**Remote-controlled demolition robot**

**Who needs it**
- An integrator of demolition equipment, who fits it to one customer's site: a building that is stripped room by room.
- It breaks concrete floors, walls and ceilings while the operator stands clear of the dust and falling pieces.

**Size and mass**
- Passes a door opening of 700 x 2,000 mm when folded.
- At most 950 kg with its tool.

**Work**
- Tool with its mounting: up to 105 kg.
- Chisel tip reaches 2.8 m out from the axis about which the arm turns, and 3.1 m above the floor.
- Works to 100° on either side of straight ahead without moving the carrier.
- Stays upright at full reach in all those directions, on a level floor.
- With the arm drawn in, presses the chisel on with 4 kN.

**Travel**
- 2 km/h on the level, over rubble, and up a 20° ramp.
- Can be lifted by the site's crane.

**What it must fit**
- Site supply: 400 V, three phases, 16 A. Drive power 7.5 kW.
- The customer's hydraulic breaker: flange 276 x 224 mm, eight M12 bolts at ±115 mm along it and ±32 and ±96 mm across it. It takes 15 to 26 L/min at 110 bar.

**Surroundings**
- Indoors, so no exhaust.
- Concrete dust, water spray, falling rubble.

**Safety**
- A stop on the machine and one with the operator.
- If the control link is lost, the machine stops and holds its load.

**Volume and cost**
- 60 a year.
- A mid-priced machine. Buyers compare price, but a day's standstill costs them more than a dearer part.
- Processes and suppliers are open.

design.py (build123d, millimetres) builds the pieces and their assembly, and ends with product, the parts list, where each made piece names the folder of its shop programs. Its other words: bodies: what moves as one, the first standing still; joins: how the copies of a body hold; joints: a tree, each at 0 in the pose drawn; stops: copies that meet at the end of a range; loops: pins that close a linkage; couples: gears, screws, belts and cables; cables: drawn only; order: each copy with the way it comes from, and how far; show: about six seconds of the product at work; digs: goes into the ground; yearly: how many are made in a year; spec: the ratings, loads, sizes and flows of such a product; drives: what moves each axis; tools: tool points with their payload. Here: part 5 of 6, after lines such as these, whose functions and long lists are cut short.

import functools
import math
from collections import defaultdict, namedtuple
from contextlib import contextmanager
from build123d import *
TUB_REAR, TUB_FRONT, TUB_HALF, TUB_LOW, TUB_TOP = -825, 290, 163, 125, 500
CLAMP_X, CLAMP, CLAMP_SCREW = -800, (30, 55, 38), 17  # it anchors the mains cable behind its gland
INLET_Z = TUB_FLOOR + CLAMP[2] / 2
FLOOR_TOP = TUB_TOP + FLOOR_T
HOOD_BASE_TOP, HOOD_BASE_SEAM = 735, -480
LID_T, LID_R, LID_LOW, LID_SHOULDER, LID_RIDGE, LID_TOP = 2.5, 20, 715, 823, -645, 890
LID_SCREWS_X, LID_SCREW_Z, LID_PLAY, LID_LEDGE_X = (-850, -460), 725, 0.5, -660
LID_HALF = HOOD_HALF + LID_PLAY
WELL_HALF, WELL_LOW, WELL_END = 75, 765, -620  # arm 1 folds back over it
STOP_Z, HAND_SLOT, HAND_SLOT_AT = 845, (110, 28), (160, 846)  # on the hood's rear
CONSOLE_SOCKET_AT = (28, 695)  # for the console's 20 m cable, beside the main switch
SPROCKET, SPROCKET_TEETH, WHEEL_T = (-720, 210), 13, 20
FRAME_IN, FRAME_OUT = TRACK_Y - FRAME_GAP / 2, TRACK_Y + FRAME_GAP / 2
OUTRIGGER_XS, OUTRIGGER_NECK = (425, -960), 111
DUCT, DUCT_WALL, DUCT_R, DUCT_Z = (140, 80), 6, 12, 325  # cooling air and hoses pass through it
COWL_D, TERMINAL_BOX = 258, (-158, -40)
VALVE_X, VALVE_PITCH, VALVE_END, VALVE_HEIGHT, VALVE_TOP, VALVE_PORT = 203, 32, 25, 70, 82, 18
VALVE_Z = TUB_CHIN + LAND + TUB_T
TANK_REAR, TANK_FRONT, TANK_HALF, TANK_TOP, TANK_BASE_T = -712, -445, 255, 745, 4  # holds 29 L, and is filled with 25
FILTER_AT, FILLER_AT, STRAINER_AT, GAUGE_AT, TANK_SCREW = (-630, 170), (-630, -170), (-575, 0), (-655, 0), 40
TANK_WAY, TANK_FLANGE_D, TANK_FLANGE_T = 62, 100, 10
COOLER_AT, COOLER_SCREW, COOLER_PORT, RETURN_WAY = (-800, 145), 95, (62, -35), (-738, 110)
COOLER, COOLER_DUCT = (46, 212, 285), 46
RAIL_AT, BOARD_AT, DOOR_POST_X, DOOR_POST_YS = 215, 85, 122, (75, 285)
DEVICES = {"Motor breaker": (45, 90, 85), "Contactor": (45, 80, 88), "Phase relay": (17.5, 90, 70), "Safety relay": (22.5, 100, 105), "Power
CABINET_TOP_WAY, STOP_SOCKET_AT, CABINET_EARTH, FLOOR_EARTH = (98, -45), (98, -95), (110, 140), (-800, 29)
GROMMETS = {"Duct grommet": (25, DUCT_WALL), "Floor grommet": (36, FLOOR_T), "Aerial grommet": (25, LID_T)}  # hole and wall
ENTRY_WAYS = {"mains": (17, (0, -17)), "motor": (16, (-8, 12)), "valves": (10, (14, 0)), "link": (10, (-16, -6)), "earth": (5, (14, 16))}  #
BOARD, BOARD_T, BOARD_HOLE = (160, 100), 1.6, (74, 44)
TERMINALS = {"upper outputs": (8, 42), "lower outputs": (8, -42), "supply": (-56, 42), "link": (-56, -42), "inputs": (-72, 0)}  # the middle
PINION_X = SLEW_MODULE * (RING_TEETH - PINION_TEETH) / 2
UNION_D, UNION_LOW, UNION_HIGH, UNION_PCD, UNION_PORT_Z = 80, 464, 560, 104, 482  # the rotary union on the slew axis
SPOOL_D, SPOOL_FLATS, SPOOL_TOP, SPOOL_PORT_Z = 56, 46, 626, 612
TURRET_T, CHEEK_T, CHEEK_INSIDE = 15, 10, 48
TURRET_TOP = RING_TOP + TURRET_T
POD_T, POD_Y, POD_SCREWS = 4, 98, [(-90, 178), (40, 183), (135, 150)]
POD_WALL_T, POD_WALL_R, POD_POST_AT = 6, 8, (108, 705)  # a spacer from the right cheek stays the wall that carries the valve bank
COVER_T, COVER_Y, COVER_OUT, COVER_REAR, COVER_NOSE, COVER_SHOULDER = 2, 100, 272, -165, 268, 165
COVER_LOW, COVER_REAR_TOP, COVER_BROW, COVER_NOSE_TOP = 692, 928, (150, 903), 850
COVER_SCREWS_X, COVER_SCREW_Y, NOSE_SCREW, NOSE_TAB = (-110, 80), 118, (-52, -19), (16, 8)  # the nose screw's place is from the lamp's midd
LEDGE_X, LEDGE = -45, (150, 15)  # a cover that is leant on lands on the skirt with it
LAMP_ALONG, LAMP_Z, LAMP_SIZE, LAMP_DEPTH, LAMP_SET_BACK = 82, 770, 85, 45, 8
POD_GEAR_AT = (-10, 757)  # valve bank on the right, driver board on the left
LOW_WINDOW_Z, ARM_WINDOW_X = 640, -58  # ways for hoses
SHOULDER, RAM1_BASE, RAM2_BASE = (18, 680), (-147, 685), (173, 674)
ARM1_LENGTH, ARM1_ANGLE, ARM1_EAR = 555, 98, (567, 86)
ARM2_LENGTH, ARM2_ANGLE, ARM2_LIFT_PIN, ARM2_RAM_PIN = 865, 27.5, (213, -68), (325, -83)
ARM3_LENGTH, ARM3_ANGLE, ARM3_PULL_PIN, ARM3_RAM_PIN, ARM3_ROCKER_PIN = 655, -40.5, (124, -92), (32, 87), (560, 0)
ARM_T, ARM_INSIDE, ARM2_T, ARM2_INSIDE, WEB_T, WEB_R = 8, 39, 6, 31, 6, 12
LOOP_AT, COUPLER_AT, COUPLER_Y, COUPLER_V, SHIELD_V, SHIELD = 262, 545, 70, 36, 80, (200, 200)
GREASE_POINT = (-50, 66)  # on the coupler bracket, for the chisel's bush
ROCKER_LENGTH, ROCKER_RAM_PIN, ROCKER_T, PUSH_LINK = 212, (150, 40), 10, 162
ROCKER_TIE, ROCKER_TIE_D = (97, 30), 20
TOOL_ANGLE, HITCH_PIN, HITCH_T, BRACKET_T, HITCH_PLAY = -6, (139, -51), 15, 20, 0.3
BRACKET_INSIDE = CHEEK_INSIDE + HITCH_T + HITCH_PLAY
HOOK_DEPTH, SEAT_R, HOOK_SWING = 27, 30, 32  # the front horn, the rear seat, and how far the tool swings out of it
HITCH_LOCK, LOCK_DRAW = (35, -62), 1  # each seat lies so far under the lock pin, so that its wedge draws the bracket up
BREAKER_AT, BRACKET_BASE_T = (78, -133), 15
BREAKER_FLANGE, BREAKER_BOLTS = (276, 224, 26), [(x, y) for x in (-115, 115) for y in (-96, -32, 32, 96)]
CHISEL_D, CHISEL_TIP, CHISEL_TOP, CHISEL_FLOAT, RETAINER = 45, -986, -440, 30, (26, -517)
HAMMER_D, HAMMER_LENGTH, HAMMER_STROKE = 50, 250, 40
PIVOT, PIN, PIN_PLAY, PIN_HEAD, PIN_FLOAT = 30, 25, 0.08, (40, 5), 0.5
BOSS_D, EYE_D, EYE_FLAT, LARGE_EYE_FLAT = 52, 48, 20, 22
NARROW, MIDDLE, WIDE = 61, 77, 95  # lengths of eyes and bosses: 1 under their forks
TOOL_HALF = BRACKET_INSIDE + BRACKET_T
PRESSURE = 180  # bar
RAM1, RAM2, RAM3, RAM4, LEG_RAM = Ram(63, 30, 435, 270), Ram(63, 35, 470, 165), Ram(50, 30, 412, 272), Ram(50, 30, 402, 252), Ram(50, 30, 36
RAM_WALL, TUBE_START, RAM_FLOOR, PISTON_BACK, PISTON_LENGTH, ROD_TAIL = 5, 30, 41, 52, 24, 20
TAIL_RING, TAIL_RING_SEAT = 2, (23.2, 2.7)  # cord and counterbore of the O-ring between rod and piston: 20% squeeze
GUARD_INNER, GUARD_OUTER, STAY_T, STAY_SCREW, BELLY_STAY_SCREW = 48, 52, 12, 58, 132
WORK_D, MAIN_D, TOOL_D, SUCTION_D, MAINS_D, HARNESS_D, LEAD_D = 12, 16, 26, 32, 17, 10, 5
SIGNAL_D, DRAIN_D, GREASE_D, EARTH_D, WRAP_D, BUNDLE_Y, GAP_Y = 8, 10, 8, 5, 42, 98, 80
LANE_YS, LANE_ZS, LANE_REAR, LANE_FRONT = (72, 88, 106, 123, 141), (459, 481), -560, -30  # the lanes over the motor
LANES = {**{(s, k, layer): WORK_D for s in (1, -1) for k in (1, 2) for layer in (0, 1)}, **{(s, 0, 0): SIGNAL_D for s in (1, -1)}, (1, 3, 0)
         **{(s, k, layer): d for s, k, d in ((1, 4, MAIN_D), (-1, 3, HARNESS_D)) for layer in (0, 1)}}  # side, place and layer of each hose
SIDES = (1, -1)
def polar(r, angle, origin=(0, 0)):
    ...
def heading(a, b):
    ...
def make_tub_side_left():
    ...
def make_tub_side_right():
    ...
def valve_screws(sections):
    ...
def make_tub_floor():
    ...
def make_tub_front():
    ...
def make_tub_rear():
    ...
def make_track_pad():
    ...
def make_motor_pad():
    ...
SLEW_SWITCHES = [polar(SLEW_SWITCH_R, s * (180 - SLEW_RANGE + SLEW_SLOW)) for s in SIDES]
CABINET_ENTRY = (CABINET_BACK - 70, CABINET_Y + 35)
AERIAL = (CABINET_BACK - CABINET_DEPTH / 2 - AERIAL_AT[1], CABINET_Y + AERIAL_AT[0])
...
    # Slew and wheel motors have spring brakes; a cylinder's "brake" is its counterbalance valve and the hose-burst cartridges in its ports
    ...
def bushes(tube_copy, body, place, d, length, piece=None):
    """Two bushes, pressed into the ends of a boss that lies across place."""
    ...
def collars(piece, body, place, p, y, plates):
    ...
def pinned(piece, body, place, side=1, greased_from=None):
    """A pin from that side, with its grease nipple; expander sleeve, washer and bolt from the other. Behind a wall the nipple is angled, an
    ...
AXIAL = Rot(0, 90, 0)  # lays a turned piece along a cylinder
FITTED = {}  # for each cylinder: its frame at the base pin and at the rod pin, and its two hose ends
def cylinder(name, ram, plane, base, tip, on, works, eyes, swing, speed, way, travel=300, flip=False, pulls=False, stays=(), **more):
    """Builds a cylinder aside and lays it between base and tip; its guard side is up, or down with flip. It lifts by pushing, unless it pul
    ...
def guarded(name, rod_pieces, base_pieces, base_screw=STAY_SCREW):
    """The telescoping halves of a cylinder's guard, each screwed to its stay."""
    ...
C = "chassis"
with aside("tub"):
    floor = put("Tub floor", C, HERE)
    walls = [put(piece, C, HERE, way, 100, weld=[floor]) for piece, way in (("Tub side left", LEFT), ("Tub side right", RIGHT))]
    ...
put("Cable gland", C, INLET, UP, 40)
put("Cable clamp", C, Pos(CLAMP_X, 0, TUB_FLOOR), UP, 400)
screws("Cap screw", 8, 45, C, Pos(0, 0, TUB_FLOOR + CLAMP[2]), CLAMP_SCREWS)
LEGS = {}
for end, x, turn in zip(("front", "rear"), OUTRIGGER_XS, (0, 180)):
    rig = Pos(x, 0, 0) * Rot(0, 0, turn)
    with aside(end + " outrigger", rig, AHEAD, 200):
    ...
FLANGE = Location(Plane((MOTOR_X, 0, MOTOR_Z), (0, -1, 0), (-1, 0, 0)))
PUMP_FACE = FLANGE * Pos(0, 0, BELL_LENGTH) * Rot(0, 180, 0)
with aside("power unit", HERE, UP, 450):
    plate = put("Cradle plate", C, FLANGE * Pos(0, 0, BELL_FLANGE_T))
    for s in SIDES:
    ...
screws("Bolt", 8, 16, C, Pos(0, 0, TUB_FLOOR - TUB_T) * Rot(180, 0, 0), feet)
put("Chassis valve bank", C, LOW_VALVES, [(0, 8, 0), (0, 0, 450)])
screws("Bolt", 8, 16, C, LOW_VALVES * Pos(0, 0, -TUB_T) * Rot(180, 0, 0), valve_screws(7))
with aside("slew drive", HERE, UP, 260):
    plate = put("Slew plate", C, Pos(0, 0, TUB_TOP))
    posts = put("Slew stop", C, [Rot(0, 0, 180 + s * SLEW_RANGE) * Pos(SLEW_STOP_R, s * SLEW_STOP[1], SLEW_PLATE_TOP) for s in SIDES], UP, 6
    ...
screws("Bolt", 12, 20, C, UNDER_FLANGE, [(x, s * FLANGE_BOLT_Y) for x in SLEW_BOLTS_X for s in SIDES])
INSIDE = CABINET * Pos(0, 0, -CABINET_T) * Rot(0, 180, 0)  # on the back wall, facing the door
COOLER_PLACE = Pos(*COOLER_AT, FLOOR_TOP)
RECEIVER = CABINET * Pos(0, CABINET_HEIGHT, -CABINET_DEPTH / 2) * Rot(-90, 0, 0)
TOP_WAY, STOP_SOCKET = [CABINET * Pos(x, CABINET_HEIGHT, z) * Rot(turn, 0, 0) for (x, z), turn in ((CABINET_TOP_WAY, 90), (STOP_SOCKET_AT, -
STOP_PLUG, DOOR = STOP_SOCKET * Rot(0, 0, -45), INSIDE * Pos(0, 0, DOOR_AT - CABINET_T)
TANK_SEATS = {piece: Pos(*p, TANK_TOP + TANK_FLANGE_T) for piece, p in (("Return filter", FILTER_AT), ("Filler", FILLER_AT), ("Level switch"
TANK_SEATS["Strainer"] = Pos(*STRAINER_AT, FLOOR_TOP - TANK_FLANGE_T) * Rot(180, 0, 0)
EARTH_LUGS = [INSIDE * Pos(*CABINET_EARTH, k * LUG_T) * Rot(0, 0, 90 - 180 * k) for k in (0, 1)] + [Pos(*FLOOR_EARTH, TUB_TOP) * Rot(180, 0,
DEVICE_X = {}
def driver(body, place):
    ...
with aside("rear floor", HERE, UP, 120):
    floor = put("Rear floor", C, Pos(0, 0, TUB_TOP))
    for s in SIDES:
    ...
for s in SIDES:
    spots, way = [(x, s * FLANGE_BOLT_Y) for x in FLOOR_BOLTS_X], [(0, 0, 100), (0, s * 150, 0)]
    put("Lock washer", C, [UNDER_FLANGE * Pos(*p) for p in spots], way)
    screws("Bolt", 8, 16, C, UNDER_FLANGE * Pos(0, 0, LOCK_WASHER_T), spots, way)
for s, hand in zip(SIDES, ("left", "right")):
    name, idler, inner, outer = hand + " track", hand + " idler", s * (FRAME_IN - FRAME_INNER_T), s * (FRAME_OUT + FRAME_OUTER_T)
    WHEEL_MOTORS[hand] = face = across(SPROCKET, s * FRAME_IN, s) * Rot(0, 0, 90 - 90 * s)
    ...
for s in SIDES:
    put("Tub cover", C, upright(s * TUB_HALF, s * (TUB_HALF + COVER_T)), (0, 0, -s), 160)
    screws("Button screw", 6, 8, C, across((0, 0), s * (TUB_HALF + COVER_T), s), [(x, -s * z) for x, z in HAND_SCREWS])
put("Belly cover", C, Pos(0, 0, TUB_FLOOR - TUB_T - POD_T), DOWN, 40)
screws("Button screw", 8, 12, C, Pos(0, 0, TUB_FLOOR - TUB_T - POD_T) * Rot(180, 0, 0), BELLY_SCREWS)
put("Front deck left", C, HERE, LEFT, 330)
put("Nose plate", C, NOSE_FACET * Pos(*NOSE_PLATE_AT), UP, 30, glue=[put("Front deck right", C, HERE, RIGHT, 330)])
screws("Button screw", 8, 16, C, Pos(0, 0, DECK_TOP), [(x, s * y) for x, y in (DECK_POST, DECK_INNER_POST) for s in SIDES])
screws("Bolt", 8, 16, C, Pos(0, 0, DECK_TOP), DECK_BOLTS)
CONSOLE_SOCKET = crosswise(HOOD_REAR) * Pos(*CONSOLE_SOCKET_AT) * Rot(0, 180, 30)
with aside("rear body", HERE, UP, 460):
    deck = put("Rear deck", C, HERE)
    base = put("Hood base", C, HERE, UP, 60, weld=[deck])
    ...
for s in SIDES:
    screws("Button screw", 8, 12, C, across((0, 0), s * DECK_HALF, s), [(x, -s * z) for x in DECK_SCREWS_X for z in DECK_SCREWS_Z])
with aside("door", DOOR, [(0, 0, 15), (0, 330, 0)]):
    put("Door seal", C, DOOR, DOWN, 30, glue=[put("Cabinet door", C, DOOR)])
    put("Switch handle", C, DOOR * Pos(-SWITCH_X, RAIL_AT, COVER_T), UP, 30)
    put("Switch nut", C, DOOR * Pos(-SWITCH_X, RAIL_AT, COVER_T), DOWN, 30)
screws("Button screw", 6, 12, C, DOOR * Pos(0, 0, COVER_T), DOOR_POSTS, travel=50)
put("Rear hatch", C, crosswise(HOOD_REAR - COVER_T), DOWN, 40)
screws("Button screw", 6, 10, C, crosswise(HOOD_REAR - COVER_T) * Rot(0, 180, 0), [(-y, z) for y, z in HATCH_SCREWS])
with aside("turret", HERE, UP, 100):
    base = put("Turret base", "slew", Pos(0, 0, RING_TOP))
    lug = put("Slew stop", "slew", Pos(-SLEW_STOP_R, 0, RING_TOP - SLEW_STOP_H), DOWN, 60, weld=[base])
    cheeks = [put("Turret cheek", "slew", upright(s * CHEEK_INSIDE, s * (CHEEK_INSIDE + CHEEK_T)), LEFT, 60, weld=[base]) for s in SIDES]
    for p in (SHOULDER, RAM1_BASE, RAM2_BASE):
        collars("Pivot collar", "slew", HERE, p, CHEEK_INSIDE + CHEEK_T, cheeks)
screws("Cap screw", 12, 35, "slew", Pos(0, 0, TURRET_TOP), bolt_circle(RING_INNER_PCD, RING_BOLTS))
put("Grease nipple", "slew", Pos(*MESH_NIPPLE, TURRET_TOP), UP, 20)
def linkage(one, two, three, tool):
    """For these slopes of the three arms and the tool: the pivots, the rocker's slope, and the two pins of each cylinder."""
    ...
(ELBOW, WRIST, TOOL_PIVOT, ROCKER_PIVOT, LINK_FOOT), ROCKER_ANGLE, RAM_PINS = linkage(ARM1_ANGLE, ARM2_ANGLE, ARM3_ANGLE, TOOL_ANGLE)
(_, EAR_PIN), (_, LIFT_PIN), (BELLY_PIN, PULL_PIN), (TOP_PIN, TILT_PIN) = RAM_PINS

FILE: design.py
LINK_HEAD = polar(ROCKER_LENGTH, ROCKER_ANGLE, ROCKER_PIVOT)
ARM1, ARM2, ARM3, TOOL = link(SHOULDER, ARM1_ANGLE), link(ELBOW, ARM2_ANGLE), link(WRIST, ARM3_ANGLE), link(TOOL_PIVOT, TOOL_ANGLE)
ROCKER, PUSHER, HAMMER = link(ROCKER_PIVOT, ROCKER_ANGLE), link(LINK_HEAD, heading(LINK_HEAD, LINK_FOOT)), TOOL * link(BREAKER_AT)


def box_arm(body, at, side, inside, t, bosses, webs):
    """Two side plates on their bosses, closed by two webs. Gives the plates, the bosses and the webs."""
    plates = [put(side, body, at * upright(inside, inside + t))]
    tubes = [put(piece, body, at * across(p, -length / 2), DOWN, 120, weld=plates) for piece, p, length in bosses]
    plates.append(put(side, body, at * upright(-inside, -inside - t), UP, 60, weld=tubes))
    return plates, tubes, [put(piece, body, at, way, 150, weld=plates) for piece, way in zip(webs, (UP, DOWN))]


with aside("arm 1", HERE, UP, 200):
    plates, (hub,), webs = box_arm("arm 1", ARM1, "Arm one side", ARM_INSIDE, ARM_T, [("Arm boss", (0, 0), WIDE)], ("Arm one back", "Arm one front"))
    JOINS += [[plate, hub, "weld"] for plate in webs] + [[*webs[::-1], "weld"]]  # MIG, right across
    for p in ((ARM1_LENGTH, 0), ARM1_EAR):
        collars("Arm pivot collar", "arm 1", ARM1, p, ARM_INSIDE + ARM_T, plates)
    bushes(hub, "arm 1", ARM1, PIVOT, WIDE)
pinned("Shoulder pin", "slew", link(SHOULDER), greased_from=50)
cylinder("cylinder 1", RAM1, HERE, RAM1_BASE, EAR_PIN, "slew", "arm 1", (WIDE, MIDDLE), [-59, 50], 65, [(0, 0, 90), (700, 0, 0)], pulls=True,
         after={"cylinder 3 rod": 110})  # so the chisel stays off the floor
pinned("Shoulder pin", "slew", link(RAM1_BASE), greased_from=160)
pinned("Arm pin", "arm 1", link(EAR_PIN))
hinge("arm 1", "slew", ARM1, [-67, 44])  # 25 degrees a second; it lifts 3.9 to 7.1 kN m

COUPLERS = {s: ARM2 * crosswise(COUPLER_AT + ARM_T) * Pos(s * COUPLER_Y, COUPLER_V) for s in SIDES}
with aside("arm 2", ARM2, AHEAD, 300):
    plates, hubs, (top, bottom) = box_arm("arm 2", ARM2, "Arm two side", ARM2_INSIDE, ARM2_T, [("Middle boss", (u, 0), MIDDLE) for u in (0, ARM2_LENGTH)], ("Arm two top", "Arm two bottom"))
    JOINS += [[plate, hub, "weld"] for plate in (top, bottom) for hub in hubs]  # MIG, right across
    collars("Lift collar", "arm 2", ARM2, ARM2_LIFT_PIN, ARM2_INSIDE + ARM2_T, plates)
    collars("Tall collar", "arm 2", ARM2, ARM2_RAM_PIN, ARM2_INSIDE + ARM2_T, plates)
    for s, plate in zip(SIDES, plates):
        put("Hose loop", "arm 2", ARM2 * Location(Plane((LOOP_AT - s * STAY_T / 2, s * (ARM2_INSIDE + ARM2_T), 0), (0, s, 0), (s, 0, 0))), AHEAD, 60, weld=[plate])
    bracket = put("Coupler bracket", "arm 2", ARM2 * crosswise(COUPLER_AT), LEFT, 100, weld=plates)
    rib = put("Shield rib", "arm 2", ARM2 * upright(-ARM_T / 2, ARM_T / 2), LEFT, 60, weld=[top])
    put("Coupler shield", "arm 2", ARM2 * Pos(COUPLER_AT - 15 + SHIELD[0] / 2, 0, SHIELD_V), UP, 60, weld=[bracket, rib])
    for hub, u in zip(hubs, (0, ARM2_LENGTH)):
        bushes(hub, "arm 2", ARM2 * Pos(u, 0, 0), PIVOT, MIDDLE)
pinned("Arm pin", "arm 1", ARM2)
cylinder("cylinder 2", RAM2, HERE, RAM2_BASE, LIFT_PIN, "slew", "arm 2", (WIDE, NARROW), [-77, 53], 72, UP, 200, flip=True, stays=["Lift stay"],
         after={"cylinder 3 rod": 110})
put("Lift rod guard", "cylinder 2 rod", FITTED["cylinder 2"][1], [(0, 0, 58), (150, 0, 0), (0, 0, 100)])
guarded("cylinder 2", [], ["Lift base guard"])
pinned("Shoulder pin", "slew", link(RAM2_BASE), greased_from=10)
pinned("Lift pin", "arm 2", link(LIFT_PIN))
hinge("arm 2", "arm 1", ARM2, [-72, 68])  # 25 degrees a second; it lifts 3.9 to 12.5 kN m

with aside("arm 3", ARM2, AHEAD, 200):
    plates, (small, large), _ = box_arm("arm 3", ARM3, "Arm three side", ARM_INSIDE, ARM_T, [("Rocker boss", ARM3_ROCKER_PIN, WIDE), ("Arm boss", (ARM3_LENGTH, 0), WIDE)], ("Arm three top", "Arm three bottom"))
    collars("Arm pivot collar", "arm 3", ARM3, (0, 0), ARM_INSIDE + ARM_T, plates)
    for p in (ARM3_PULL_PIN, ARM3_RAM_PIN):
        collars("Arm pin collar", "arm 3", ARM3, p, ARM_INSIDE + ARM_T, plates)
    for s, plate in zip(SIDES, plates):
        put("Arm three doubler", "arm 3", ARM3 * upright(s * (ARM_INSIDE + ARM_T), s * (ARM_INSIDE + ARM_T + POD_T)), (0, 0, -s), 40, weld=[plate])
    bushes(small, "arm 3", ARM3 * link(ARM3_ROCKER_PIN), PIN, WIDE)
    bushes(large, "arm 3", ARM3 * Pos(ARM3_LENGTH, 0, 0), PIVOT, WIDE)
pinned("Arm pin", "arm 3", ARM3)
cylinder("cylinder 3", RAM3, HERE, BELLY_PIN, PULL_PIN, "arm 2", "arm 3", (NARROW, MIDDLE), [-1, 10], 80, UP, 150, flip=True, stays=["Belly stay", "Rod stay"],
         after={"cylinder 2 rod": 35, "cylinder 4 rod": -100})  # arm 2 is raised and the tool tilted out before arm 3 is drawn right in
guarded("cylinder 3", ["Belly rod guard"], ["Belly base guard"], BELLY_STAY_SCREW)
pinned("Wide guard pin", "arm 2", link(BELLY_PIN))
pinned("Guard pin", "arm 3", link(PULL_PIN))
hinge("arm 3", "arm 2", ARM3, [-42, 83])  # 35 degrees a second; it lifts 2.2 to 5.4 kN m

# ---------------------------------------------------------------- tool linkage and breaker
with aside("hitch", TOOL, AHEAD, 150):
    tie = put("Hitch tie", "tool tilt", TOOL * link((0, 0), heading((0, 0), HITCH_PIN)) * Pos(77, 0, -STAY_T / 2))
    plates = [put("Hitch cheek", "tool tilt", TOOL * upright(s * CHEEK_INSIDE, s * (CHEEK_INSIDE + HITCH_T)), (0, 0, -s), 40, weld=[tie]) for s in SIDES]
    for piece, p in (("Rear trunnion", (0, 0)), ("Front trunnion", HITCH_PIN)):
        collars(piece, "tool tilt", TOOL, p, CHEEK_INSIDE + HITCH_T, plates)
with aside("push link", TOOL, AHEAD, 150):
    bar = put("Push bar", "push link", PUSHER * crosswise(EYE_FLAT))
    spots = [PUSHER, PUSHER * Pos(PUSH_LINK, 0, 0) * Rot(0, 0, 180)]
    for eye, spot in zip([put("Link eye", "push link", spot * across((0, 0), -WIDE / 2), BACK, 40, weld=[bar]) for spot in spots], spots):
        bushes(eye, "push link", spot, PIN, WIDE)
        put("Grease nipple", "push link", spot * across((0, 0), -WIDE / 2) * Location(LINK_NIPPLE), UP, 20)
pinned("Tool pin", "tool tilt", TOOL)
pinned("Hitch pin", "tool tilt", link(LINK_FOOT))
HAMMER_REST = CHISEL_TOP + CHISEL_FLOAT
ELBOWS = {s: HAMMER * Pos(BREAKER_PORT[0], s * BREAKER_PORT[1], BREAKER_PORT[2] + 34) * Rot(0, 0, s * 130) for s in SIDES}

with aside("breaker", link(LINK_FOOT, TOOL_ANGLE + HITCH_SLOPE + HOOK_SWING), [(50, 0, 0), (0, 0, -200)], turn={"at": point(link(LINK_FOOT)), "axis": direction(HERE, RIGHT), "angle": HOOK_SWING}):
    base = put("Bracket base", "tool tilt", HAMMER)
    plates = put("Bracket cheek", "tool tilt", [TOOL * upright(s * BRACKET_INSIDE, s * TOOL_HALF) for s in SIDES], LEFT, 60, weld=[base])
    collars("Lock seat", "tool tilt", TOOL, LOCK_SEAT_AT, BRACKET_INSIDE, plates)
    body, _, *pressed, chisel, hammer = unit(HAMMER, DOWN, 100, ("Breaker body", "tool tilt"), ("Accumulator", "tool tilt", Location(ACCUMULATOR_SEAT)), ("Wear bush", "tool tilt", Pos(0, 0, -620)),
                                             *[("Retainer pin", "tool tilt", Pos(0, s * RETAINER[0], RETAINER[1]) * AXIAL) for s in SIDES], ("Chisel", "chisel"), ("Hammer piston", "blow", Pos(0, 0, HAMMER_REST)))
    JOINS += [[part, body, "press"] for part in pressed]  # the bush is pressed; the retainer pins slide in and are kept by spring pins
    screws("Bolt", 8, 35, "tool tilt", HAMMER * Location(ACCUMULATOR_SEAT.offset(20)), ACCUMULATOR_BOLTS)
    for seat in BREAKER_PLUGS:
        put("Breaker plug", "tool tilt", HAMMER * Location(seat), UP, 20)
    for s in SIDES:
        put("Hose elbow", "tool tilt", ELBOWS[s], [(0, 0, 9), (150, 0, 0)])
    screws("Bolt", 12, 60, "tool tilt", HAMMER * Pos(0, 0, BRACKET_BASE_T), BREAKER_BOLTS)
    put("Nut M12", "tool tilt", [HAMMER * Pos(*p, -BREAKER_FLANGE[2]) * Rot(180, 0, 0) for p in BREAKER_BOLTS], UP, 30)
LOCK = TOOL * across(HITCH_LOCK, 0, -1)
lock_pin = put("Lock pin", "tool tilt", LOCK, DOWN, 2 * LOCK_END)
put("Lock wedge", "tool tilt", LOCK * Pos(0, 0, WEDGE_AT), UP, 60)
put("Nut M12", "tool tilt", LOCK * Pos(0, 0, LOCK_NUT_AT), UP, 30)
PIECES["Lock pin"]["threads"] = thread(True, LOCK_TAIL, LOCK_END, LOCK_SHOULDER + 3)
put("R-clip", "tool tilt", LOCK * Pos(0, 0, R_CLIP_AT), BACK, R_CLIP_L, snap=[lock_pin])
with aside("rocker", ARM3, UP, 200):
    tie = put("Rocker tie", "rocker", ROCKER * across(ROCKER_TIE, -CHEEK_INSIDE))
    for s in SIDES:
        plate = put("Rocker", "rocker", ROCKER * upright(s * CHEEK_INSIDE, s * (CHEEK_INSIDE + ROCKER_T)), (0, 0, -s), 40, weld=[tie])
        put("Arm pin collar", "rocker", [ROCKER * across(p, s * (CHEEK_INSIDE + ROCKER_T), s) for p in ((0, 0), ROCKER_RAM_PIN, (ROCKER_LENGTH, 0))], UP, 40, weld=[plate])
pinned("Cheek pin", "rocker", ROCKER)
pinned("Cheek pin", "rocker", PUSHER)
cylinder("cylinder 4", RAM4, HERE, TOP_PIN, TILT_PIN, "arm 3", "rocker", (MIDDLE, WIDE), [-5, 3], 85, UP, 150, pulls=True, stays=["Base stay", "Rod stay"])
guarded("cylinder 4", ["Top rod guard", "Rod yoke"], ["Top base guard", "Base yoke"])
pinned("Guard pin", "arm 3", link(TOP_PIN))
pinned("Rocker pin", "rocker", link(TILT_PIN))
hinge("tool tilt", "arm 3", TOOL, [-50, 105])  # 50 degrees a second; it lifts 1.1 to 2.7 kN m, and curls with 1.7 to 4.2
hinge("rocker", "arm 3", ROCKER, [-30, 80])
hinge("push link", "rocker", PUSHER, [-41, 1])
LOOPS.append({"between": ["push link", "tool tilt"], "at": point(link(LINK_FOOT)), "axis": direction(HERE, LEFT)})
slide("chisel", "tool tilt", HAMMER * Pos(0, 0, -560), UP, [0, CHISEL_FLOAT], holds_by="load")
slide("blow", "tool tilt", HAMMER * Pos(0, 0, HAMMER_REST + HAMMER_LENGTH / 2), UP, [0, HAMMER_STROKE])
drive("blow", [body, hammer], 4000, 7700, 6000, brake=False)  # the breaker's own spool and gas work the piston, and aren't drawn
for s in SIDES:
    coupler = put("Quick coupler", "arm 2", COUPLERS[s], [(0, 0, COUPLER_TAIL + 2), (s * 100, 0, 0)])
put("Grease nipple", "arm 2", ARM2 * crosswise(COUPLER_AT) * Pos(*GREASE_POINT) * Rot(180, 0, 0), UP, 20)
for z in (50, 138):  # each cap hangs on a ring that is stretched over the coupler
    put("Dust cap", "arm 2", COUPLERS[-1] * Pos(0, 0, z) * Rot(0, 0, 76), None, how=SPRUNG_IN, press=[coupler])

# ---------------------------------------------------------------- side pods, covers and hood
POD_GEAR, LAMPS = {}, {}
put("Pod post", "slew", across(POD_POST_AT, -CHEEK_INSIDE - CHEEK_T, -1), UP, 40)
for s, hand in zip(SIDES, ("left", "right")):
    flipped = lambda v: (v[0], s * v[1], v[2])
    LAMPS[hand] = lamp = Location(Plane(flipped(tuple(LAMP_FACE.origin)), flipped(tuple(LAMP_FACE.x_dir * s)), flipped(tuple(LAMP_FACE.z_dir)))) * Pos(0, 0, -LAMP_SET_BACK)
    nose = lamp * Pos(s * NOSE_SCREW[0], NOSE_SCREW[1], LAMP_SET_BACK)
    POD_GEAR[hand] = gear = across(POD_GEAR_AT, s * POD_Y, s) * Rot(0, 0, 90 + 90 * s)
    with aside(hand + " pod", HERE, [(0, 0, 16), (0, s * 300, 0)]):
        floor = put("Pod floor", "slew", Pos(0, 0, TURRET_TOP) if s > 0 else Pos(0, 0, POD_TOP) * Rot(180, 0, 0))
        wall = put("Pod wall " + hand, "slew", HERE, UP, 60, weld=[floor])
        put("Lamp post", "slew", lamp * Pos(0, 0, -LAMP_DEPTH - POD_T), LEFT, 60, weld=[floor])
        skirt = put("Skirt " + hand, "slew", HERE, [(0, 0, 5), (0, s * 300, 0)], weld=[floor, wall])
        put("Nose tab", "slew", nose * Pos(0, 0, -COVER_T - NOSE_TAB[1]), LEFT, 60, weld=[skirt])
        clinched(wall, "slew", Location(COVER_ROOF) * Pos(0, 0, 0.2 - POD_WALL_T) * Rot(180, 0, 0), [(x, -s * y) for x, y in ROOF_SCREWS])
        put("Work lamp", "slew", lamp, UP, 60)
        screws("Cap screw", 6, 12, "slew", lamp * Pos(0, 0, -LAMP_DEPTH - POD_T) * Rot(0, 180, 0), LAMP_SCREWS)
        if s > 0:
            driver("slew", gear)
            put("Lid post", "slew", [gear * Pos(*p) for p in DRIVER_POSTS], UP, 60)
            put("Lid seal", "slew", gear, UP, 80, glue=[wall])
            put("Driver lid", "slew", gear, UP, 80)
            screws("Button screw", 4, 8, "slew", gear * Pos(0, 0, DRIVER_LID[2]), DRIVER_POSTS)
    screws("Cap screw", 8, 16, "slew", Pos(0, 0, POD_TOP), [(x, s * y) for x, y in POD_SCREWS], travel=400)
    if s < 0:
        screws("Cap screw", 8, 20, "slew", across(POD_POST_AT, -POD_Y, -1))
        put("Turret valve bank", "slew", gear, [(0, 0, 40), (0, 300, 0)])
        screws("Bolt", 8, 16, "slew", gear * Pos(0, 0, -POD_WALL_T) * Rot(0, 180, 0), valve_screws(5))
    with aside(hand + " cover", HERE, UP, 300):
        wall = put("Cover wall " + hand, "slew", HERE)
        put("Cover ledge", "slew", Pos(LEDGE_X, s * (COVER_OUT - COVER_T - LEDGE[1] / 2), COVER_LOW), DOWN, 40, weld=[wall])
        put("Cover roof " + hand, "slew", HERE, UP, 60, weld=[wall])
    screws("Button screw", 6, 16, "slew", Location(COVER_ROOF) * Pos(0, 0, COVER_T + 0.2), [(x, s * y) for x, y in ROOF_SCREWS])
    screws("Button screw", 6, 10, "slew", nose)

STOP_PLACE = crosswise(LID_PATH[-1][0], STOP_Z) * Rot(0, 180, 0)
put("Stop plug", C, STOP_PLUG, UP, 20)
with aside("hood", HERE, UP, 250):
    top = put("Hood top", C, HERE)
    for s in SIDES:
        wall = put("Hood side", C, upright(s * LID_HALF, s * (LID_HALF + LID_T)), (0, 0, -s), 60, weld=[top])
        put("Cover ledge", C, Pos(LID_LEDGE_X, s * (LID_HALF - LEDGE[1] / 2), HOOD_BASE_TOP), DOWN, 40, weld=[wall])  # it seats the hood on the base's rim
    cheeks = put("Well cheek", C, [upright(s * WELL_HALF, s * (WELL_HALF + LID_T)) for s in SIDES], [(-10, -10, 0), (0, -200, 0)], weld=[top])
    put("Well floor", C, link(WELL_FLOOR[0], heading(*WELL_FLOOR)) * Pos(0, 0, 1), UP, 150, weld=cheeks)
    put("Aerial grommet", C, Pos(*AERIAL, LID_TOP - LID_T), None, how=SPRUNG_IN)
    unit(STOP_PLACE, UP, 60, ("Stop body", C), ("Stop head", C))
    put("Stop nut", C, STOP_PLACE * Pos(0, 0, EMERGENCY_STOP_PANEL - LID_T), DOWN, 40)
    put("Stop contacts", C, STOP_PLACE, DOWN, 40)
for s in SIDES:
    screws("Button screw", 6, 12, C, across((0, 0), s * (LID_HALF + LID_T), s), [(x, -s * LID_SCREW_Z) for x in LID_SCREWS_X])

# ================================================================ hoses and leads
# Rails
#   400 V, 3 phases, 15 A: site socket with a 30 mA residual-current breaker > mains cable 4 x 4 mm2 > gland > clamp > terminal > motor breaker 16 A, whose handle is outside
#     > contactor 18 A > motor cable 4 x 2.5 + 2 x 0.75 mm2 > pump motor. Its two thin cores put the winding's thermal switch in series with the contactor's coil.
#   Earth: mains terminal > a screw of its own in the cabinet > another in the chassis floor; the motor by its cable's fourth core.
#   24 V, 10 A, always on: motor breaker > phase relay > fused power supply > the safety relay's coil and, by its stop lead, the receiver.
#   24 V, 8 A, switched: the safety relay's two contacts in series > contactor coil, chassis board > slip ring > turret board, 1.5 mm2.
#     The controller works four coils at once at most; with fan, lamps, contactor and logic they draw 7 A.
#   24 V, 0.5 A: the sensors, behind a fuse of their own on each driver board.
#   5 V, 0.1 A: a switching regulator on each driver board. CAN runs from the receiver to both boards, in their link leads, and meets a suppressor at each socket.
# Console: by radio, or by its 20 m cable > capped socket at the rear > a lead of five cores (24 V, 0 V, CAN, screen) > the receiver, which feeds and fuses it.
#   On the cable the receiver works its stop and start relays as it does by radio; a cut or pulled cable stops the machine.
# Stop circuit
#   Each of the safety relay's two channels runs through one contact of the hood's button and one of the receiver's two stop relays.
#   The console's stop, loss of radio and the button each open both, with no software of the boards in the way. The relay drops the contactor and both boards:
#   all spools centre, and counterbalance valves and spring brakes hold every axis.
#   Start: the console's start key closes the receiver's start relay, which a two-core lead of its own joins to the safety relay's start input, through the contactor's mirror contact.
#   The relay closes only as that contact opens again, so neither a released button nor a stuck key starts the machine.
# Outputs and inputs
#   Each output is switched in its return, and each pair in its fused feed, which is off unless that pair is worked and is read back at rest: a chafed core moves nothing, and is seen.
#   Each valve's pair has a shunt, by which its current is regulated.
#   Chassis board, output 1: cooler fan (1.7 A); output 2: contactor coil (0.2 A); outputs 3 to 16: valve coils (0.8 A) of the tracks, legs and slew, by the chassis valve harness.
#   Turret board, outputs 1 and 2: work lamps (0.75 A); outputs 7 to 16: valve coils of the four arm cylinders and the breaker, by the turret valve harness.
#   Chassis board, inputs 1 and 2: level and temperature switch, filter switch; 3 to 5, by the valve harness: pressure sensor, left and right slew switch. Turret board, input 1: pressure sensor.
# Oil: tank > strainer > pump > chassis valve bank > rotary union > turret valve bank; back through cooler and filter. Both banks signal their load to the pump, whose case drains to the tank.
#   The banks relieve at 180 bar, the slew motor at 160 and the breaker's section at 110.
#   Each motor's brake is lifted by a hose of its own, from a shuttle between its spool and its counterbalance valves; a centred spool vents it, whatever load is trapped in the motor.
# A lead is drawn as one cable with all its cores, a harness from one of its plugs as far as its valve bank, and a black hose without its ferrules
CABLES = []
HOSE, SHEATH, LEAD, EARTH = "black rubber", "#c9cacc steel", "dark grey plastic", "#8db600 plastic"


FERRULE, BEND, LEAST_BEND = 20, 3.75, 3  # a hose is straight so far from its port; radii in diameters
# The corners of each hose and lead between its ports and lanes; those on a cylinder are in its frame
WAYS = {
    "pump signal": [(153, 122, 409), (36, 117, 401)],
    "signal at the pump": [(-618, 104, 419)],
    "pump pressure": [(126, 132, 387), (54, 147, 408)],
    "pressure at the pump": [(-689, 148, 380), (-815, 77, 302)],
    "return": [(146, 129, 435), (62, 134, 463)],
    "return to the cooler": [(-651, 125, 459)],
    "slew A": [(224, 4, 392)],
    "slew B": [(259, -154, 471), (310, -30, 517)],
    "slew brake": [(215, 2, 398)],
    "pressure to the union": [(144, -99, 433)],
    "signal to the union": [(123, -91, 377), (66, -41, 402), (67, 29, 425), (74, 60, 441)],
    "return to the union": [(103, -151, 405), (72, -116, 485)],
    "pressure in the turret": [(79, -242, 629), (112, -39, 632)],
    "signal in the turret": [(64, -221, 700), (79, -117, 660), (92, -6, 642)],

    "return in the turret": [(219, -238, 727), (118, -118, 618)],
    "left track A": [(128, 124, 373), (48, 103, 411)],
    "left track B": [(155, 86, 414), (58, 107, 438)],
    "left track A at its motor": [(-615, 110, 438)],
    "left track B at its motor": [(-639, 103, 434)],
    "left brake": [(152, 68, 382), (48, 67, 398)],
    "left brake at its motor": [(-633, 79, 428), (-710, 110, 385)],
    "front left leg base": [(253, 35, 374), (280, 9, 336)],
    "rear left leg base": [(158, 73, 420), (63, 88, 430)],
    "rear left leg base at the duct": [(-673, 72, 433), (-757, 40, 349)],
    "front left leg rod": [(212, 77, 411), (251, 49, 399), (283, 37, 351)],
    "rear left leg rod": [(201, 75, 427), (75, 93, 441)],
    "rear left leg rod at the duct": [(-668, 50, 422), (-765, 52, 320)],
    "left slew switch": [(55, 54, 383), (102, 42, 279)],
    "breaker, left": [(-47, -242, 609), (-59, -101, 611), (-59, 66, 620), (-71, 83, 688)],
    "cylinder 4, left": [(-9, -248, 618), (-45, -90, 612), (-46, 87, 606), (-39, 74, 691)],
    "cylinder 3, left": [(1, -250, 608), (-39, -45, 620), (-28, 94, 628), (-33, 77, 708)],
    "right track A": [(136, -118, 387), (14, -114, 410)],
    "right track B": [(139, -102, 401), (69, -100, 430)],
    "right track A at its motor": [(-651, -106, 393)],
    "right track B at its motor": [(-632, -114, 423)],
    "right brake": [(161, -97, 365), (84, -70, 413)],
    "right brake at its motor": [(-614, -96, 405), (-668, -119, 354)],
    "front right leg base": [(212, -80, 407), (248, -57, 403), (278, -42, 361)],
    "rear right leg base": [(134, -100, 466), (23, -120, 449)],
    "rear right leg base at the duct": [(-631, -75, 429), (-738, -46, 320)],
    "front right leg rod": [(258, -34, 374), (288, -18, 334)],
    "rear right leg rod": [(203, -80, 417), (54, -91, 444)],
    "rear right leg rod at the duct": [(-664, -71, 425), (-763, -55, 370)],
    "right slew switch": [(38, -70, 354)],
    "breaker, right": [(-11, -231, 636), (-64, -100, 633), (-117, -66, 717)],
    "cylinder 4, right": [(6, -229, 623), (-45, -106, 627), (-62, -62, 717)],
    "cylinder 3, right": [(22, -237, 649), (-30, -96, 641), (-36, -78, 711)],
    "leg base, near grommet": [(-69, 0, 18), (-12, 30, 51), (71, 40, 91), (164, 38, 90)],
    "leg rod, near grommet": [(-52, 16, 8), (15, 16, 44)],
    "leg base, far grommet": [(-63, 4, 35), (-3, 36, 58), (74, 47, 89), (163, 41, 88)],
    "leg rod, far grommet": [(-94, -25, 15), (3, 8, 50)],
    "cylinder 1 base": [(-56, -248, 642), (-80, -39, 622), (-203, -10, 615)],
    "cylinder 1 base port": [(10, -28, 139), (159, -35, 130)],
    "cylinder 1 rod": [(-75, -235, 650), (-89, -8, 631), (-205, 25, 619)],
    "cylinder 1 rod port": [(29, 37, 58)],
    "cylinder 2 base": [(41, -238, 656), (70, -95, 622), (104, 6, 638)],
    "cylinder 2 base port": [(35, -38, -70), (159, -54, -53)],
    "cylinder 2 rod": [(68, -231, 629), (86, -76, 632), (135, 2, 596), (220, 65, 627)],
    "cylinder 2 rod port": [(11, 46, 49)],
    "cylinder 4 right port": [(5, -79, -67), (172, -49, -53)],
    "cylinder 4 left port": [(44, 73, 38), (107, 75, -48), (154, 41, -20)],
    "cylinder 3 right port": [(58, 55, -32), (146, 42, 3)],
    "cylinder 3 left port": [(167, -53, -50)],
    "motor cable": [(-678, -77, 350), (-525, -61, 372)],
    "valve harness at the cabinet": [(-671, -123, 423)],
    "valve harness": [(98, -157, 481), (40, -112, 337)],
    "link at the cabinet": [(-721, -73, 405), (-645, -146, 392)],
    "link to the union": [(11, -164, 425), (4, -88, 393)],
    "link in the turret": [(94, 3, 660), (93, 63, 612), (22, 106, 618)],
    "turret harness": [(131, 80, 644), (128, -71, 648), (81, -134, 641)],
    "turret sensor": [(126, 119, 635), (125, -51, 620)],
    "left lamp": [(131, 207, 626)],
    "right lamp": [(124, 94, 641), (131, -39, 623), (118, -129, 638)],
}


def via(body, place, *points, side=1):
    return [(body, Vector(point(place, (x, side * y, z)))) for x, y, z in points]


def cable(d, finish, *stretches, bend=BEND):
    """A hose or lead through corners, each of which is rounded with a radius of bend x d, or what there is room for down to LEAST_BEND x d."""
    bodies, points = zip(*[corner for stretch in stretches for corner in stretch])
    ways = [(b - a).normalized() for a, b in zip(points, points[1:])]
    slopes = [0, *[math.tan(math.radians(a.get_angle(b)) / 2) for a, b in zip(ways, ways[1:])], 0]
    room = [(b - a).length / max(p + q, 1e-6) for a, b, p, q in zip(points, points[1:], slopes, slopes[1:])]
    assert min(room) > LEAST_BEND * d - 0.5, f"no room for a bend near {points[room.index(min(room))]}"
    through = [(bodies[0], points[0], ways[0])]
    for k in range(1, len(ways)):
        back = slopes[k] * min(bend * d, room[k - 1], room[k])
        through += [(bodies[k], points[k] - ways[k - 1] * back, ways[k - 1]), (bodies[k], points[k] + ways[k] * back, ways[k])]
    through.append((bodies[-1], points[-1], ways[-1]))
    kept = [through[0]] + [b for a, b in zip(through, through[1:]) if (b[1] - a[1]).length > 1]
    CABLES.append({"d": d, "finish": finish, "through": [[body, [round(v, 2) for v in p], [round(v, 4) for v in way]] for body, p, way in kept]})


def ferrule(d, finish, spot, length):
    """A ferrule or a tie, from a point of a hose on along it."""
    body, p, way = spot
    ahead = [round(math.copysign(1, length) * v, 4) for v in way]
    CABLES.append({"d": d, "finish": finish, "through": [[body, p, ahead], [body, [round(a + length * v, 2) for a, v in zip(p, way)], ahead]]})


def chassis(*points, side=1):
    return via(C, HERE, *points, side=side)


def turret(*points):
    return via("slew", HERE, *points)


def mouth(body, place, d=WORK_D):
    """Out of a port along z: past the ferrule, and on to the corner of a square bend."""
    return via(body, place, (0, 0, 0), (0, 0, FERRULE + min(BEND * d, 50)))


def low_port(k, row, d=WORK_D):
    """Up from a port of the chassis valve bank, counted from the right."""
    return mouth(C, Pos(VALVE_X + row * VALVE_PORT, valve_ports(7)[k], VALVE_Z + VALVE_TOP), d)


def lane(s, k, layer):
    return chassis((LANE_FRONT, LANE_YS[k], LANE_ZS[layer]), (LANE_REAR, LANE_YS[k], LANE_ZS[layer]), side=s)


def to_lane(name, port, row, *place):
    return low_port(port, row, LANES[place]) + chassis(*WAYS[name]) + lane(*place)


def pod_way(name, k, row, d=WORK_D):
    """Out from a port of the turret valve bank, counted from the rear, down round the coils and in through a window."""
    return mouth("slew", POD_GEAR["right"] * Pos(valve_ports(5)[k], row * VALVE_PORT, VALVE_TOP), d) + turret(*WAYS[name])


def fitting(name, k, way):
    """The last corners before a cylinder's base port (0) or its rod-side port (1)."""
    at, _, ends = FITTED[name]
    return via(name + " barrel", at, *WAYS[way]) + mouth(name + " barrel", ends[k])[::-1]


def union_port(body, angle, z, r, d):
    return mouth(body, Location(radial(angle, z).offset(r)), d)


# ---------------------------------------------------------------- oil in the chassis
cable(SUCTION_D, HOSE, via(C, TANK_SEATS["Strainer"], (SUCTION_OUTLET[0], 0, SUCTION_OUTLET[1])), via(C, PUMP_FACE, (0, 154, SUCTION_ELBOW[1]), (0, *SUCTION_ELBOW)))
cable(DRAIN_D, HOSE, via(C, PUMP_FACE, (42, 20, -100), (95, 20, -100)), chassis((-600, 80, 385)), via(C, TANK_SEATS["Strainer"], (0, -36, 70), (0, -36, 5)))
cable(SIGNAL_D, HOSE, to_lane("pump signal", 8, 0, 1, 3, 0), chassis(*WAYS["signal at the pump"]), via(C, PUMP_FACE, (85, 80, -130), (23, 80, -130)))
cable(MAIN_D, HOSE, to_lane("pump pressure", 8, -1, 1, 4, 0), chassis(*WAYS["pressure at the pump"]), via(C, PUMP_FACE, (0, -30, -250), (0, -30, -194)))
cable(MAIN_D, HOSE, to_lane("return", 8, 1, 1, 4, 1), chassis(*WAYS["return to the cooler"]), via(C, COOLER_PLACE, (*COOLER_PORT, -70), (*COOLER_PORT, 28)))
cable(MAIN_D, HOSE, via(C, COOLER_PLACE, (COOLER[0] / 2 + 12, 80, COOLER[2] - 15), (90, 80, COOLER[2] - 15)), chassis((FILTER_AT[0] - 30, FILTER_AT[1] + 10, COOLER[2] - 15 + FLOOR_TOP)))
for row, d, name in ((1, WORK_D, "slew A"), (-1, WORK_D, "slew B"), (0, SIGNAL_D, "slew brake")):
    depth, y, out = SLEW_PORT
    cable(d, HOSE, low_port(4, row, d), chassis(*WAYS[name]), mouth(C, crosswise(PINION_X + out, TUB_TOP + depth) * Pos(y * row, 0, 0), d)[::-1])
for row, d, name, low, high in zip((1, 0, -1), (MAIN_D, SIGNAL_D, MAIN_D), ("pressure", "signal", "return"), UNION_PORTS, SPOOL_PORTS):
    cable(d, HOSE, low_port(0, row, d), chassis(*WAYS[name + " to the union"]), union_port(C, low, UNION_PORT_Z, UNION_D / 2 - 6, d)[::-1])
    cable(d, HOSE, pod_way(name + " in the turret", 6, row, d), union_port("slew", high, SPOOL_PORT_Z, SPOOL_D / 2 - 5, d)[::-1])
for s, hand in zip(SIDES, ("left", "right")):
    for layer, row in enumerate((-1, 1)):
        name, port = f"{hand} track {'AB'[layer]}", Pos(SPROCKET[0] - row * WHEEL_PORT[0], s * (FRAME_IN - WHEEL_PORT[1]), SPROCKET[1] + 42)
        cable(WORK_D, HOSE, to_lane(name, 4 + 2 * s, row, s, 2, layer), chassis(*WAYS[name + " at its motor"]), mouth(C, port)[::-1])
    cable(SIGNAL_D, HOSE, to_lane(hand + " brake", 4 + 2 * s, 0, s, 0, 0), chassis(*WAYS[hand + " brake at its motor"]), mouth(C, Pos(SPROCKET[0], s * (FRAME_IN - BRAKE_PORT), SPROCKET[1] + 44), SIGNAL_D)[::-1])
for ram, (rig, plane, s) in LEGS.items():
    side = 1 if "left" in ram else -1
    for k, end in enumerate(("base", "rod")):
        hole, y, up, name = DUCT_WAY[0] * s * (1 - 2 * k), DUCT_WAY[1] * s, s * (1 - 2 * k), ram.replace("cylinder", "leg " + end)
        z = DUCT_Z - 14 - 9 * up
        if "front" in ram:
            start = low_port(4 + 3 * side, up) + chassis(*WAYS[name])
        else:
            start = to_lane(name, 4 + side, 2 * k - 1, side, 1, k) + chassis(*WAYS[name + " at the duct"])
        cable(WORK_D, HOSE, start, via(C, rig, (-OUTRIGGER_NECK, s * 40, z), (hole, y, z), (hole, y, 400)), fitting(ram, k, f"leg {end}, {'near' if up > 0 else 'far'} grommet"))

# ---------------------------------------------------------------- oil to the arm
for name, port in (("cylinder 1", 1), ("cylinder 2", 5)):
    for k, end in enumerate((" base", " rod")):
        cable(WORK_D, HOSE, pod_way(name + end, port, 1 - 2 * k), fitting(name, k, name + end + " port"))


def elbow_way(s, du=0, dy=0):
    """Up beside arm 1 and round its top; du and dy place a hose in the bundle."""
    y = s * (BUNDLE_Y + dy)
    return via("arm 1", ARM1, (340, y, -2 - du), (475, y, 18 - du)) + via("arm 2", ARM2, (40, y, 0 - du), (170, y, 8 - du))


for s, k, hand in ((-1, 0, "right"), (1, 1, "left")):
    def bundle(name, port, du, dy, d=WORK_D):
        """It rises close behind the shoulder pin, in a bow that has the slack for the shoulder's and the elbow's whole swing."""
        start = pod_way(f"{name}, {hand}", port, s, d)
        return start + via("arm 1", ARM1, (150 - 0.5 * du, s * GAP_Y, 240 - 1.6 * du), (290 - 0.8 * du, s * (GAP_Y - 4), 25 - du)) + elbow_way(s, du, dy) + via("arm 2", ARM2, (LOOP_AT - 20, s * (64 + dy), 6 - du))
    cable(WRAP_D, "black plastic", elbow_way(s, -2))  # spiral wrap round the three hoses, drawn as a closed sleeve
    cable(MAIN_D, HOSE, bundle("breaker", 2, -14, 0, MAIN_D), via("arm 2", ARM2, (LOOP_AT + 40, s * 66, 22)), via("arm 2", COUPLERS[s], (0, 0, -COUPLER_TAIL - 60), (0, 0, -COUPLER_TAIL)), bend=4.5)
    cable(WORK_D, HOSE, bundle("cylinder 4", 3, 1, -6), via("arm 2", ARM2, (LOOP_AT + 40, s * 58, 0), (600, s * 50, -5), (740, s * 50, 10), (835, s * 54, 108)), via("arm 3", ARM3, (-20, s * 68, 120)),
          fitting("cylinder 4", k, f"cylinder 4 {hand} port"), bend=6)
    cable(WORK_D, HOSE, bundle("cylinder 3", 4, 12, 6), via("arm 2", ARM2, (LOOP_AT + 40, s * 68, -14)), fitting("cylinder 3", 1 - k, f"cylinder 3 {hand} port"), bend=6)
TOOL_LOOP = [(735, 95, 1668), (880, 112, 1705), (990, 118, 1610), (992, 122, 1330), (1030, 128, 1180), (1130, 135, 1075)]
for s, (swing, rise) in zip(SIDES, ((55, 15), (0, 0))):
    way = [(x + swing * math.sin(math.pi * k / 5), s * y, z + rise * (k < 3)) for k, (x, y, z) in enumerate(TOOL_LOOP)]
    cable(TOOL_D, SHEATH, via("arm 2", COUPLERS[s], (0, 0, COUPLER_LENGTH), (0, 0, COUPLER_LENGTH + 40)), via("arm 2", HERE, way[0]), via("arm 3", HERE, *way[1:5]), via("tool tilt", HERE, way[5]),
          via("tool tilt", ELBOWS[s] * Location(ELBOW_TAIL), (0, 0, ELBOW_LENGTH + 45), (0, 0, ELBOW_LENGTH)), bend=12)
    tool_hose = CABLES[-1]["through"]
    ferrule(TOOL_D + 3, ZINC, tool_hose[-1], -30)
for k in (6, 9):
    ferrule(TOOL_D + 4, "black plastic", tool_hose[k], 6)  # the ties that hold the grease line
beside = [(x - 14, 16 - y, z + 6 * (k < 2)) for k, (x, y, z) in enumerate(TOOL_LOOP[:4])]
cable(GREASE_D, HOSE, via("arm 2", ARM2 * crosswise(COUPLER_AT + ARM_T), (*GREASE_POINT, 0), (*GREASE_POINT, 150)), via("arm 2", HERE, beside[0]), via("arm 3", HERE, *beside[1:]),
      via("tool tilt", HAMMER, (-70, -135, 90), (12, -130, -30), (12, -76, -70), (12, -76, BREAKER_PORT[2])), bend=30)
ferrule(GREASE_D + 5, ZINC, CABLES[-1]["through"][-1], -35)

# ---------------------------------------------------------------- leads
def device(name, dx, *points):
    """From the lower terminals of a device on the rail, downward; points are (from the device's middle, up, out from the back wall)."""
    return via(C, INSIDE * Pos(DEVICE_X[name] + dx, RAIL_AT, 0), (0, -DEVICES[name][1] / 2, 30), *points)


def board(body, place, terminal, *points):
    x, y = TERMINALS[terminal]
    return via(body, place, *[(x + p[0], y + p[1], STANDOFFS["Board post"][2] + BOARD_T + p[2]) for p in points])


def entering(name, *heights):
    """Straight through that cable's membrane in the cabinet's floor."""
    return via(C, Pos(*CABINET_ENTRY), *[(*ENTRY_WAYS[name][1], z) for z in heights])


def leaving(name, below=95):
    """Straight down through that cable's slit in the seal of the turret board's lid."""
    x, z = LID_WAYS[name][1]
    return via("slew", POD_GEAR["left"], (x, -48, z), (x, -below, z))


LOW_BOARD, SOCKET_H = INSIDE * Pos(0, BOARD_AT, 0), 10
cable(MAINS_D, HOSE, chassis((-1700, 1500, MAINS_D / 2), (-1500, 700, MAINS_D / 2), (-1300, 0, MAINS_D / 2), (-1050, 0, INLET_Z), (-900, 0, INLET_Z), (CLAMP_X + CLAMP[0] / 2, 0, INLET_Z), (-700, 0, INLET_Z), (-690, -65, 215), (-740, -70, 300)),
      entering("mains", 400, 606), device("Mains terminal", 2, (2, -117, 40))[::-1], bend=20)
cable(MAIN_D, HOSE, device("Contactor", 0, (0, -110, 45)), entering("motor", 560, 440), chassis(*WAYS["motor cable"]), via(C, FLANGE, (0, 165, TERMINAL_BOX[1] + 50), (0, 165, TERMINAL_BOX[1])))
for a, b, d in (("Mains terminal", "Motor breaker", 8), ("Motor breaker", "Contactor", 8), ("Motor breaker", "Phase relay", LEAD_D), ("Phase relay", "Power supply", LEAD_D), ("Power supply", "Safety relay", LEAD_D), ("Safety relay", "Contactor", LEAD_D)):
    cable(d, LEAD, device(a, -6, (0, -68 - 2 * d, 30)), device(b, 6, (0, -68 - 2 * d, 30))[::-1])
lug_ends = [via(C, lug, (LUG_LENGTH, 0, 3), (LUG_LENGTH + 8, 0, 3)) for lug in EARTH_LUGS]
cable(EARTH_D, EARTH, via(C, INSIDE, (CABINET_EARTH[0], RAIL_AT - DEVICES["Mains terminal"][1] / 2, 8)), lug_ends[0][:1])
cable(EARTH_D, EARTH, lug_ends[1], via(C, INSIDE, (CABINET_EARTH[0], 80, 30)), entering("earth", 550, TUB_TOP - 25), chassis((-735, -30, TUB_TOP - 14), (-745, FLOOR_EARTH[1], TUB_TOP - 3)), lug_ends[2][:1])
cable(LEAD_D, LEAD, device("Safety relay", 0, (0, -70, 30), (0, -80, 70)), board(C, LOW_BOARD, "supply", (0, 0, SOCKET_H), (0, 0, 55))[::-1])
cable(LEAD_D, LEAD, device("Contactor", 14, (0, -70, 30), (0, -80, 75)), board(C, LOW_BOARD, "upper outputs", (10, 0, SOCKET_H), (10, 0, 60))[::-1])
HARNESS_END = (VALVE_X - 78, -96, VALVE_Z + 36)
cable(HARNESS_D, LEAD, board(C, LOW_BOARD, "lower outputs", (0, 0, SOCKET_H)), entering("valves", 550, 460), chassis(*WAYS["valve harness at the cabinet"]), lane(-1, 3, 1)[::-1],
      chassis(*WAYS["valve harness"]), mouth(C, Pos(*HARNESS_END) * Rot(0, -90, 0), LEAD_D)[::-1])
for (x, y), hand in zip(SLEW_SWITCHES, ("left", "right")):  # they join the valve harness
    cable(LEAD_D, LEAD, chassis((x, y, SLEW_SWITCH_Z), (x, y, SLEW_SWITCH_Z - 20), *WAYS[hand + " slew switch"], (HARNESS_END[0] - 20, HARNESS_END[1] + math.copysign(8, y), HARNESS_END[2]), HARNESS_END))
cable(HARNESS_D, LEAD, board(C, LOW_BOARD, "link", (0, 0, SOCKET_H)), entering("link", 550, 447), chassis(*WAYS["link at the cabinet"]), lane(-1, 3, 0)[::-1], chassis(*WAYS["link to the union"]),
      union_port(C, UNION_SOCKET, UNION_PORT_Z, UNION_D / 2 - 6, LEAD_D)[::-1])
cable(HARNESS_D, LEAD, turret((0, 0, SPOOL_TOP - 12), (0, 0, LOW_WINDOW_Z + 5), *WAYS["link in the turret"]), leaving("link")[:0:-1], board("slew", POD_GEAR["left"], "link", (0, -4, 6)))
cable(HARNESS_D, LEAD, board("slew", POD_GEAR["left"], "lower outputs", (0, -4, 6)), leaving("valves", 105)[1:], turret(*WAYS["turret harness"], (22, -134, 645), (22, -134, POD_GEAR_AT[1] - 78)))
cable(LEAD_D, LEAD, board("slew", POD_GEAR["left"], "inputs", (0, 0, SOCKET_H - 2), (0, 0, 27)), leaving("sensor"), turret(*WAYS["turret sensor"], (88, -130, 685), (88, -130, POD_GEAR_AT[1] - 39)))
for s, hand in zip(SIDES, ("left", "right")):
    cable(LEAD_D, LEAD, board("slew", POD_GEAR["left"], "upper outputs", (10 * s, 0, 3), (10 * s, 0, 21)), leaving(hand + " lamp", 135), turret(*WAYS[hand + " lamp"]), via("slew", LAMPS[hand], (28, -20, -LAMP_DEPTH - 25), (28, -20, -LAMP_DEPTH)))
for (d, p), terminal, end in zip(ROOF_LEADS, ("upper outputs", "inputs", "link", None, None, "inputs"),
                                 (chassis((-728, 30, 830), (-721, COOLER_AT[1], 790), (-721, COOLER_AT[1], 660), (COOLER_AT[0] + COOLER[0] / 2 + 40, COOLER_AT[1], 660)),
                                  chassis((GAUGE_AT[0], 0, 835), (*GAUGE_AT, TANK_TOP + TANK_FLANGE_T + 30)),
                                  via(C, RECEIVER, (60, -30, 24)),  # CAN
                                  via(C, RECEIVER, (60, 10, 24)),  # the receiver's supply and its two stop contacts
                                  via(C, RECEIVER, (60, 22, 24)),  # its start contact, to the safety relay's start input
                                  chassis((*FILTER_AT, 845), (*FILTER_AT, TANK_TOP + TANK_FLANGE_T + 55)))):
    start = board(C, LOW_BOARD, terminal, (0, 0, SOCKET_H), (0, 0, 40)) if terminal else device("Safety relay", 6, (0, -85, 30))
    cable(d, LEAD, start, via(C, TOP_WAY, (22, p[1], 165), (22, p[1], 36), (*p, 16), (*p, -32)), end)
cable(LEAD_D, LEAD, device("Safety relay", -6, (0, -85, 30), (0, -85, 91)), via(C, STOP_SOCKET, (10, 0, -165), (10, 0, -50), (0, 0, -30), (0, 0, -8)))
cable(LEAD_D, LEAD, via(C, CONSOLE_SOCKET, (0, 0, -8), (0, 0, -30)), chassis((-860, CONSOLE_SOCKET_AT[0], 818)), via(C, RECEIVER, (30, 67, 10), (30, 45, 10)))  # the console's socket
# The button's lead lies in a loop, so that the hood can be lifted and then unplugged
cable(LEAD_D, LEAD, via(C, STOP_PLUG, (STOP_PLUG_TAIL, 0, STOP_PLUG_H), (STOP_PLUG_TAIL + 25, 0, STOP_PLUG_H)), chassis((-790, 130, 845), (-700, 150, 855), (-690, 50, 862)), via(C, STOP_PLACE, (-5, 14, -110), (-5, 14, -EMERGENCY_STOP_DEEP)), bend=8)


# ================================================================ at work
def arm_at(*slopes):
    """How far each cylinder runs out to set the three arms and the tool at these slopes."""
    return {f"cylinder {k} rod": round(math.dist(*new) - math.dist(*old), 1) for k, (new, old) in enumerate(zip(linkage(*slopes)[2], RAM_PINS), 1)}


LEGS_UP = {name + " rod": -170 for name in LEGS}
BLOWS = [{"move": {"blow": lift, "chisel": CHISEL_FLOAT - driven}, "seconds": 0.1} for _ in range(3) for lift, driven in ((HAMMER_STROKE, 0), (0, 0), (0, 15))]
SHOW = [
    {"move": {"slew": -45, **arm_at(105, 35, 5, 40), "pump motor": 720}, "seconds": 1.3},
    {"move": {"slew": 10, **arm_at(62, 30, -5, 8), "pump motor": 1260}, "seconds": 0.9},
    {"move": {"slew": 30, **arm_at(65, 17, -30, 0), "chisel": CHISEL_FLOAT, "pump motor": 1620}, "seconds": 0.7},
    *BLOWS,
    {"move": {"slew": 0, **arm_at(130, 33, -30, 4), "chisel": 0, "pump motor": 2340}, "seconds": 1.2},
    {"move": {**LEGS_UP, "left track": 200, "right track": 200, "pump motor": 3060}, "seconds": 1.3},
]
FLOWS = [{"of": "oil", "bar": PRESSURE, "in": point(ends[0], (0, 0, -2)), "out": point(at, (PISTON_BACK - 5, 0, 21)), "bore": 5} for at, _, ends in FITTED.values()]

def copies(name, shape):
    return [place * shape for place in PLACES[name]]


if __name__ == "__main__":
    assembly = Compound(children=[
        *copies("Tub floor", make_tub_floor()),  # Tub floor
        *copies("Tub side left", make_tub_side_left()),  # Tub side left
        *copies("Tub side right", make_tub_side_right()),  # Tub side right
        *copies("Tub front", make_tub_front()),  # Tub front
        *copies("Tub rear", make_tub_rear()),  # Tub rear
        *copies("Track pad", make_track_pad()),  # Track pad
        *copies("Motor pad", make_motor_pad()),  # Motor pad
        *copies("Cable gland", make_cable_gland()),  # Cable gland
        *copies("Cable clamp", make_cable_clamp()),  # Cable clamp
        *copies("Cap screw M8x45", make_cap_screw(8, 45)),  # Cap screw M8x45
        *copies("Outrigger duct", make_outrigger_duct()),  # Outrigger duct
        *copies("Outrigger flange", make_outrigger_flange()),  # Outrigger flange
        *copies("Lashing eye", make_lashing_eye()),  # Lashing eye
        *copies("Inner cross plate", make_inner_cross_plate()),  # Inner cross plate
        *copies("Outer cross plate", make_outer_cross_plate()),  # Outer cross plate
        *copies("Wide boss", make_wide_boss()),  # Wide boss
        *copies("Bush 30", make_bush(PIVOT)),  # Bush 30
        *copies("Duct grommet", make_grommet(*GROMMETS["Duct grommet"])),  # Duct grommet
        *copies("Grille", make_grille()),  # Grille
        *copies("Button screw M6x12", make_button_screw(6, 12)),  # Button screw M6x12
        *copies("Leg tube", make_leg_tube()),  # Leg tube
        *copies("Small base", make_small_base()),  # Small base
        *copies("Narrow eye", make_narrow_eye()),  # Narrow eye
        *copies("Port boss", make_port_boss()),  # Port boss
        *copies("Leg stay", make_leg_stay()),  # Leg stay
        *copies("Dry bush", make_bush(PIN)),  # Dry bush
        *copies("Bush 25", make_bush(PIN)),  # Bush 25
        *copies("Leg rod", make_leg_rod()),  # Leg rod
        *copies("Middle eye", make_middle_eye()),  # Middle eye
        *copies("Small gland", make_small_gland()),  # Small gland
        *copies("Rod seal 30", make_rod_seal(30)),  # Rod seal 30
        *copies("Wiper 30", make_wiper(30)),  # Wiper 30
        *copies("Gland ring 50", make_o_ring(45, 3)),  # Gland ring 50
        *copies("Tail ring", make_o_ring(ROD_TAIL, TAIL_RING)),  # Tail ring
        *copies("Small piston", make_small_piston()),  # Small piston
        *copies("Piston seal 50", make_piston_seal(50)),  # Piston seal 50
        *copies("Piston nut", make_nut(ROD_TAIL, 30, 10)),  # Piston nut
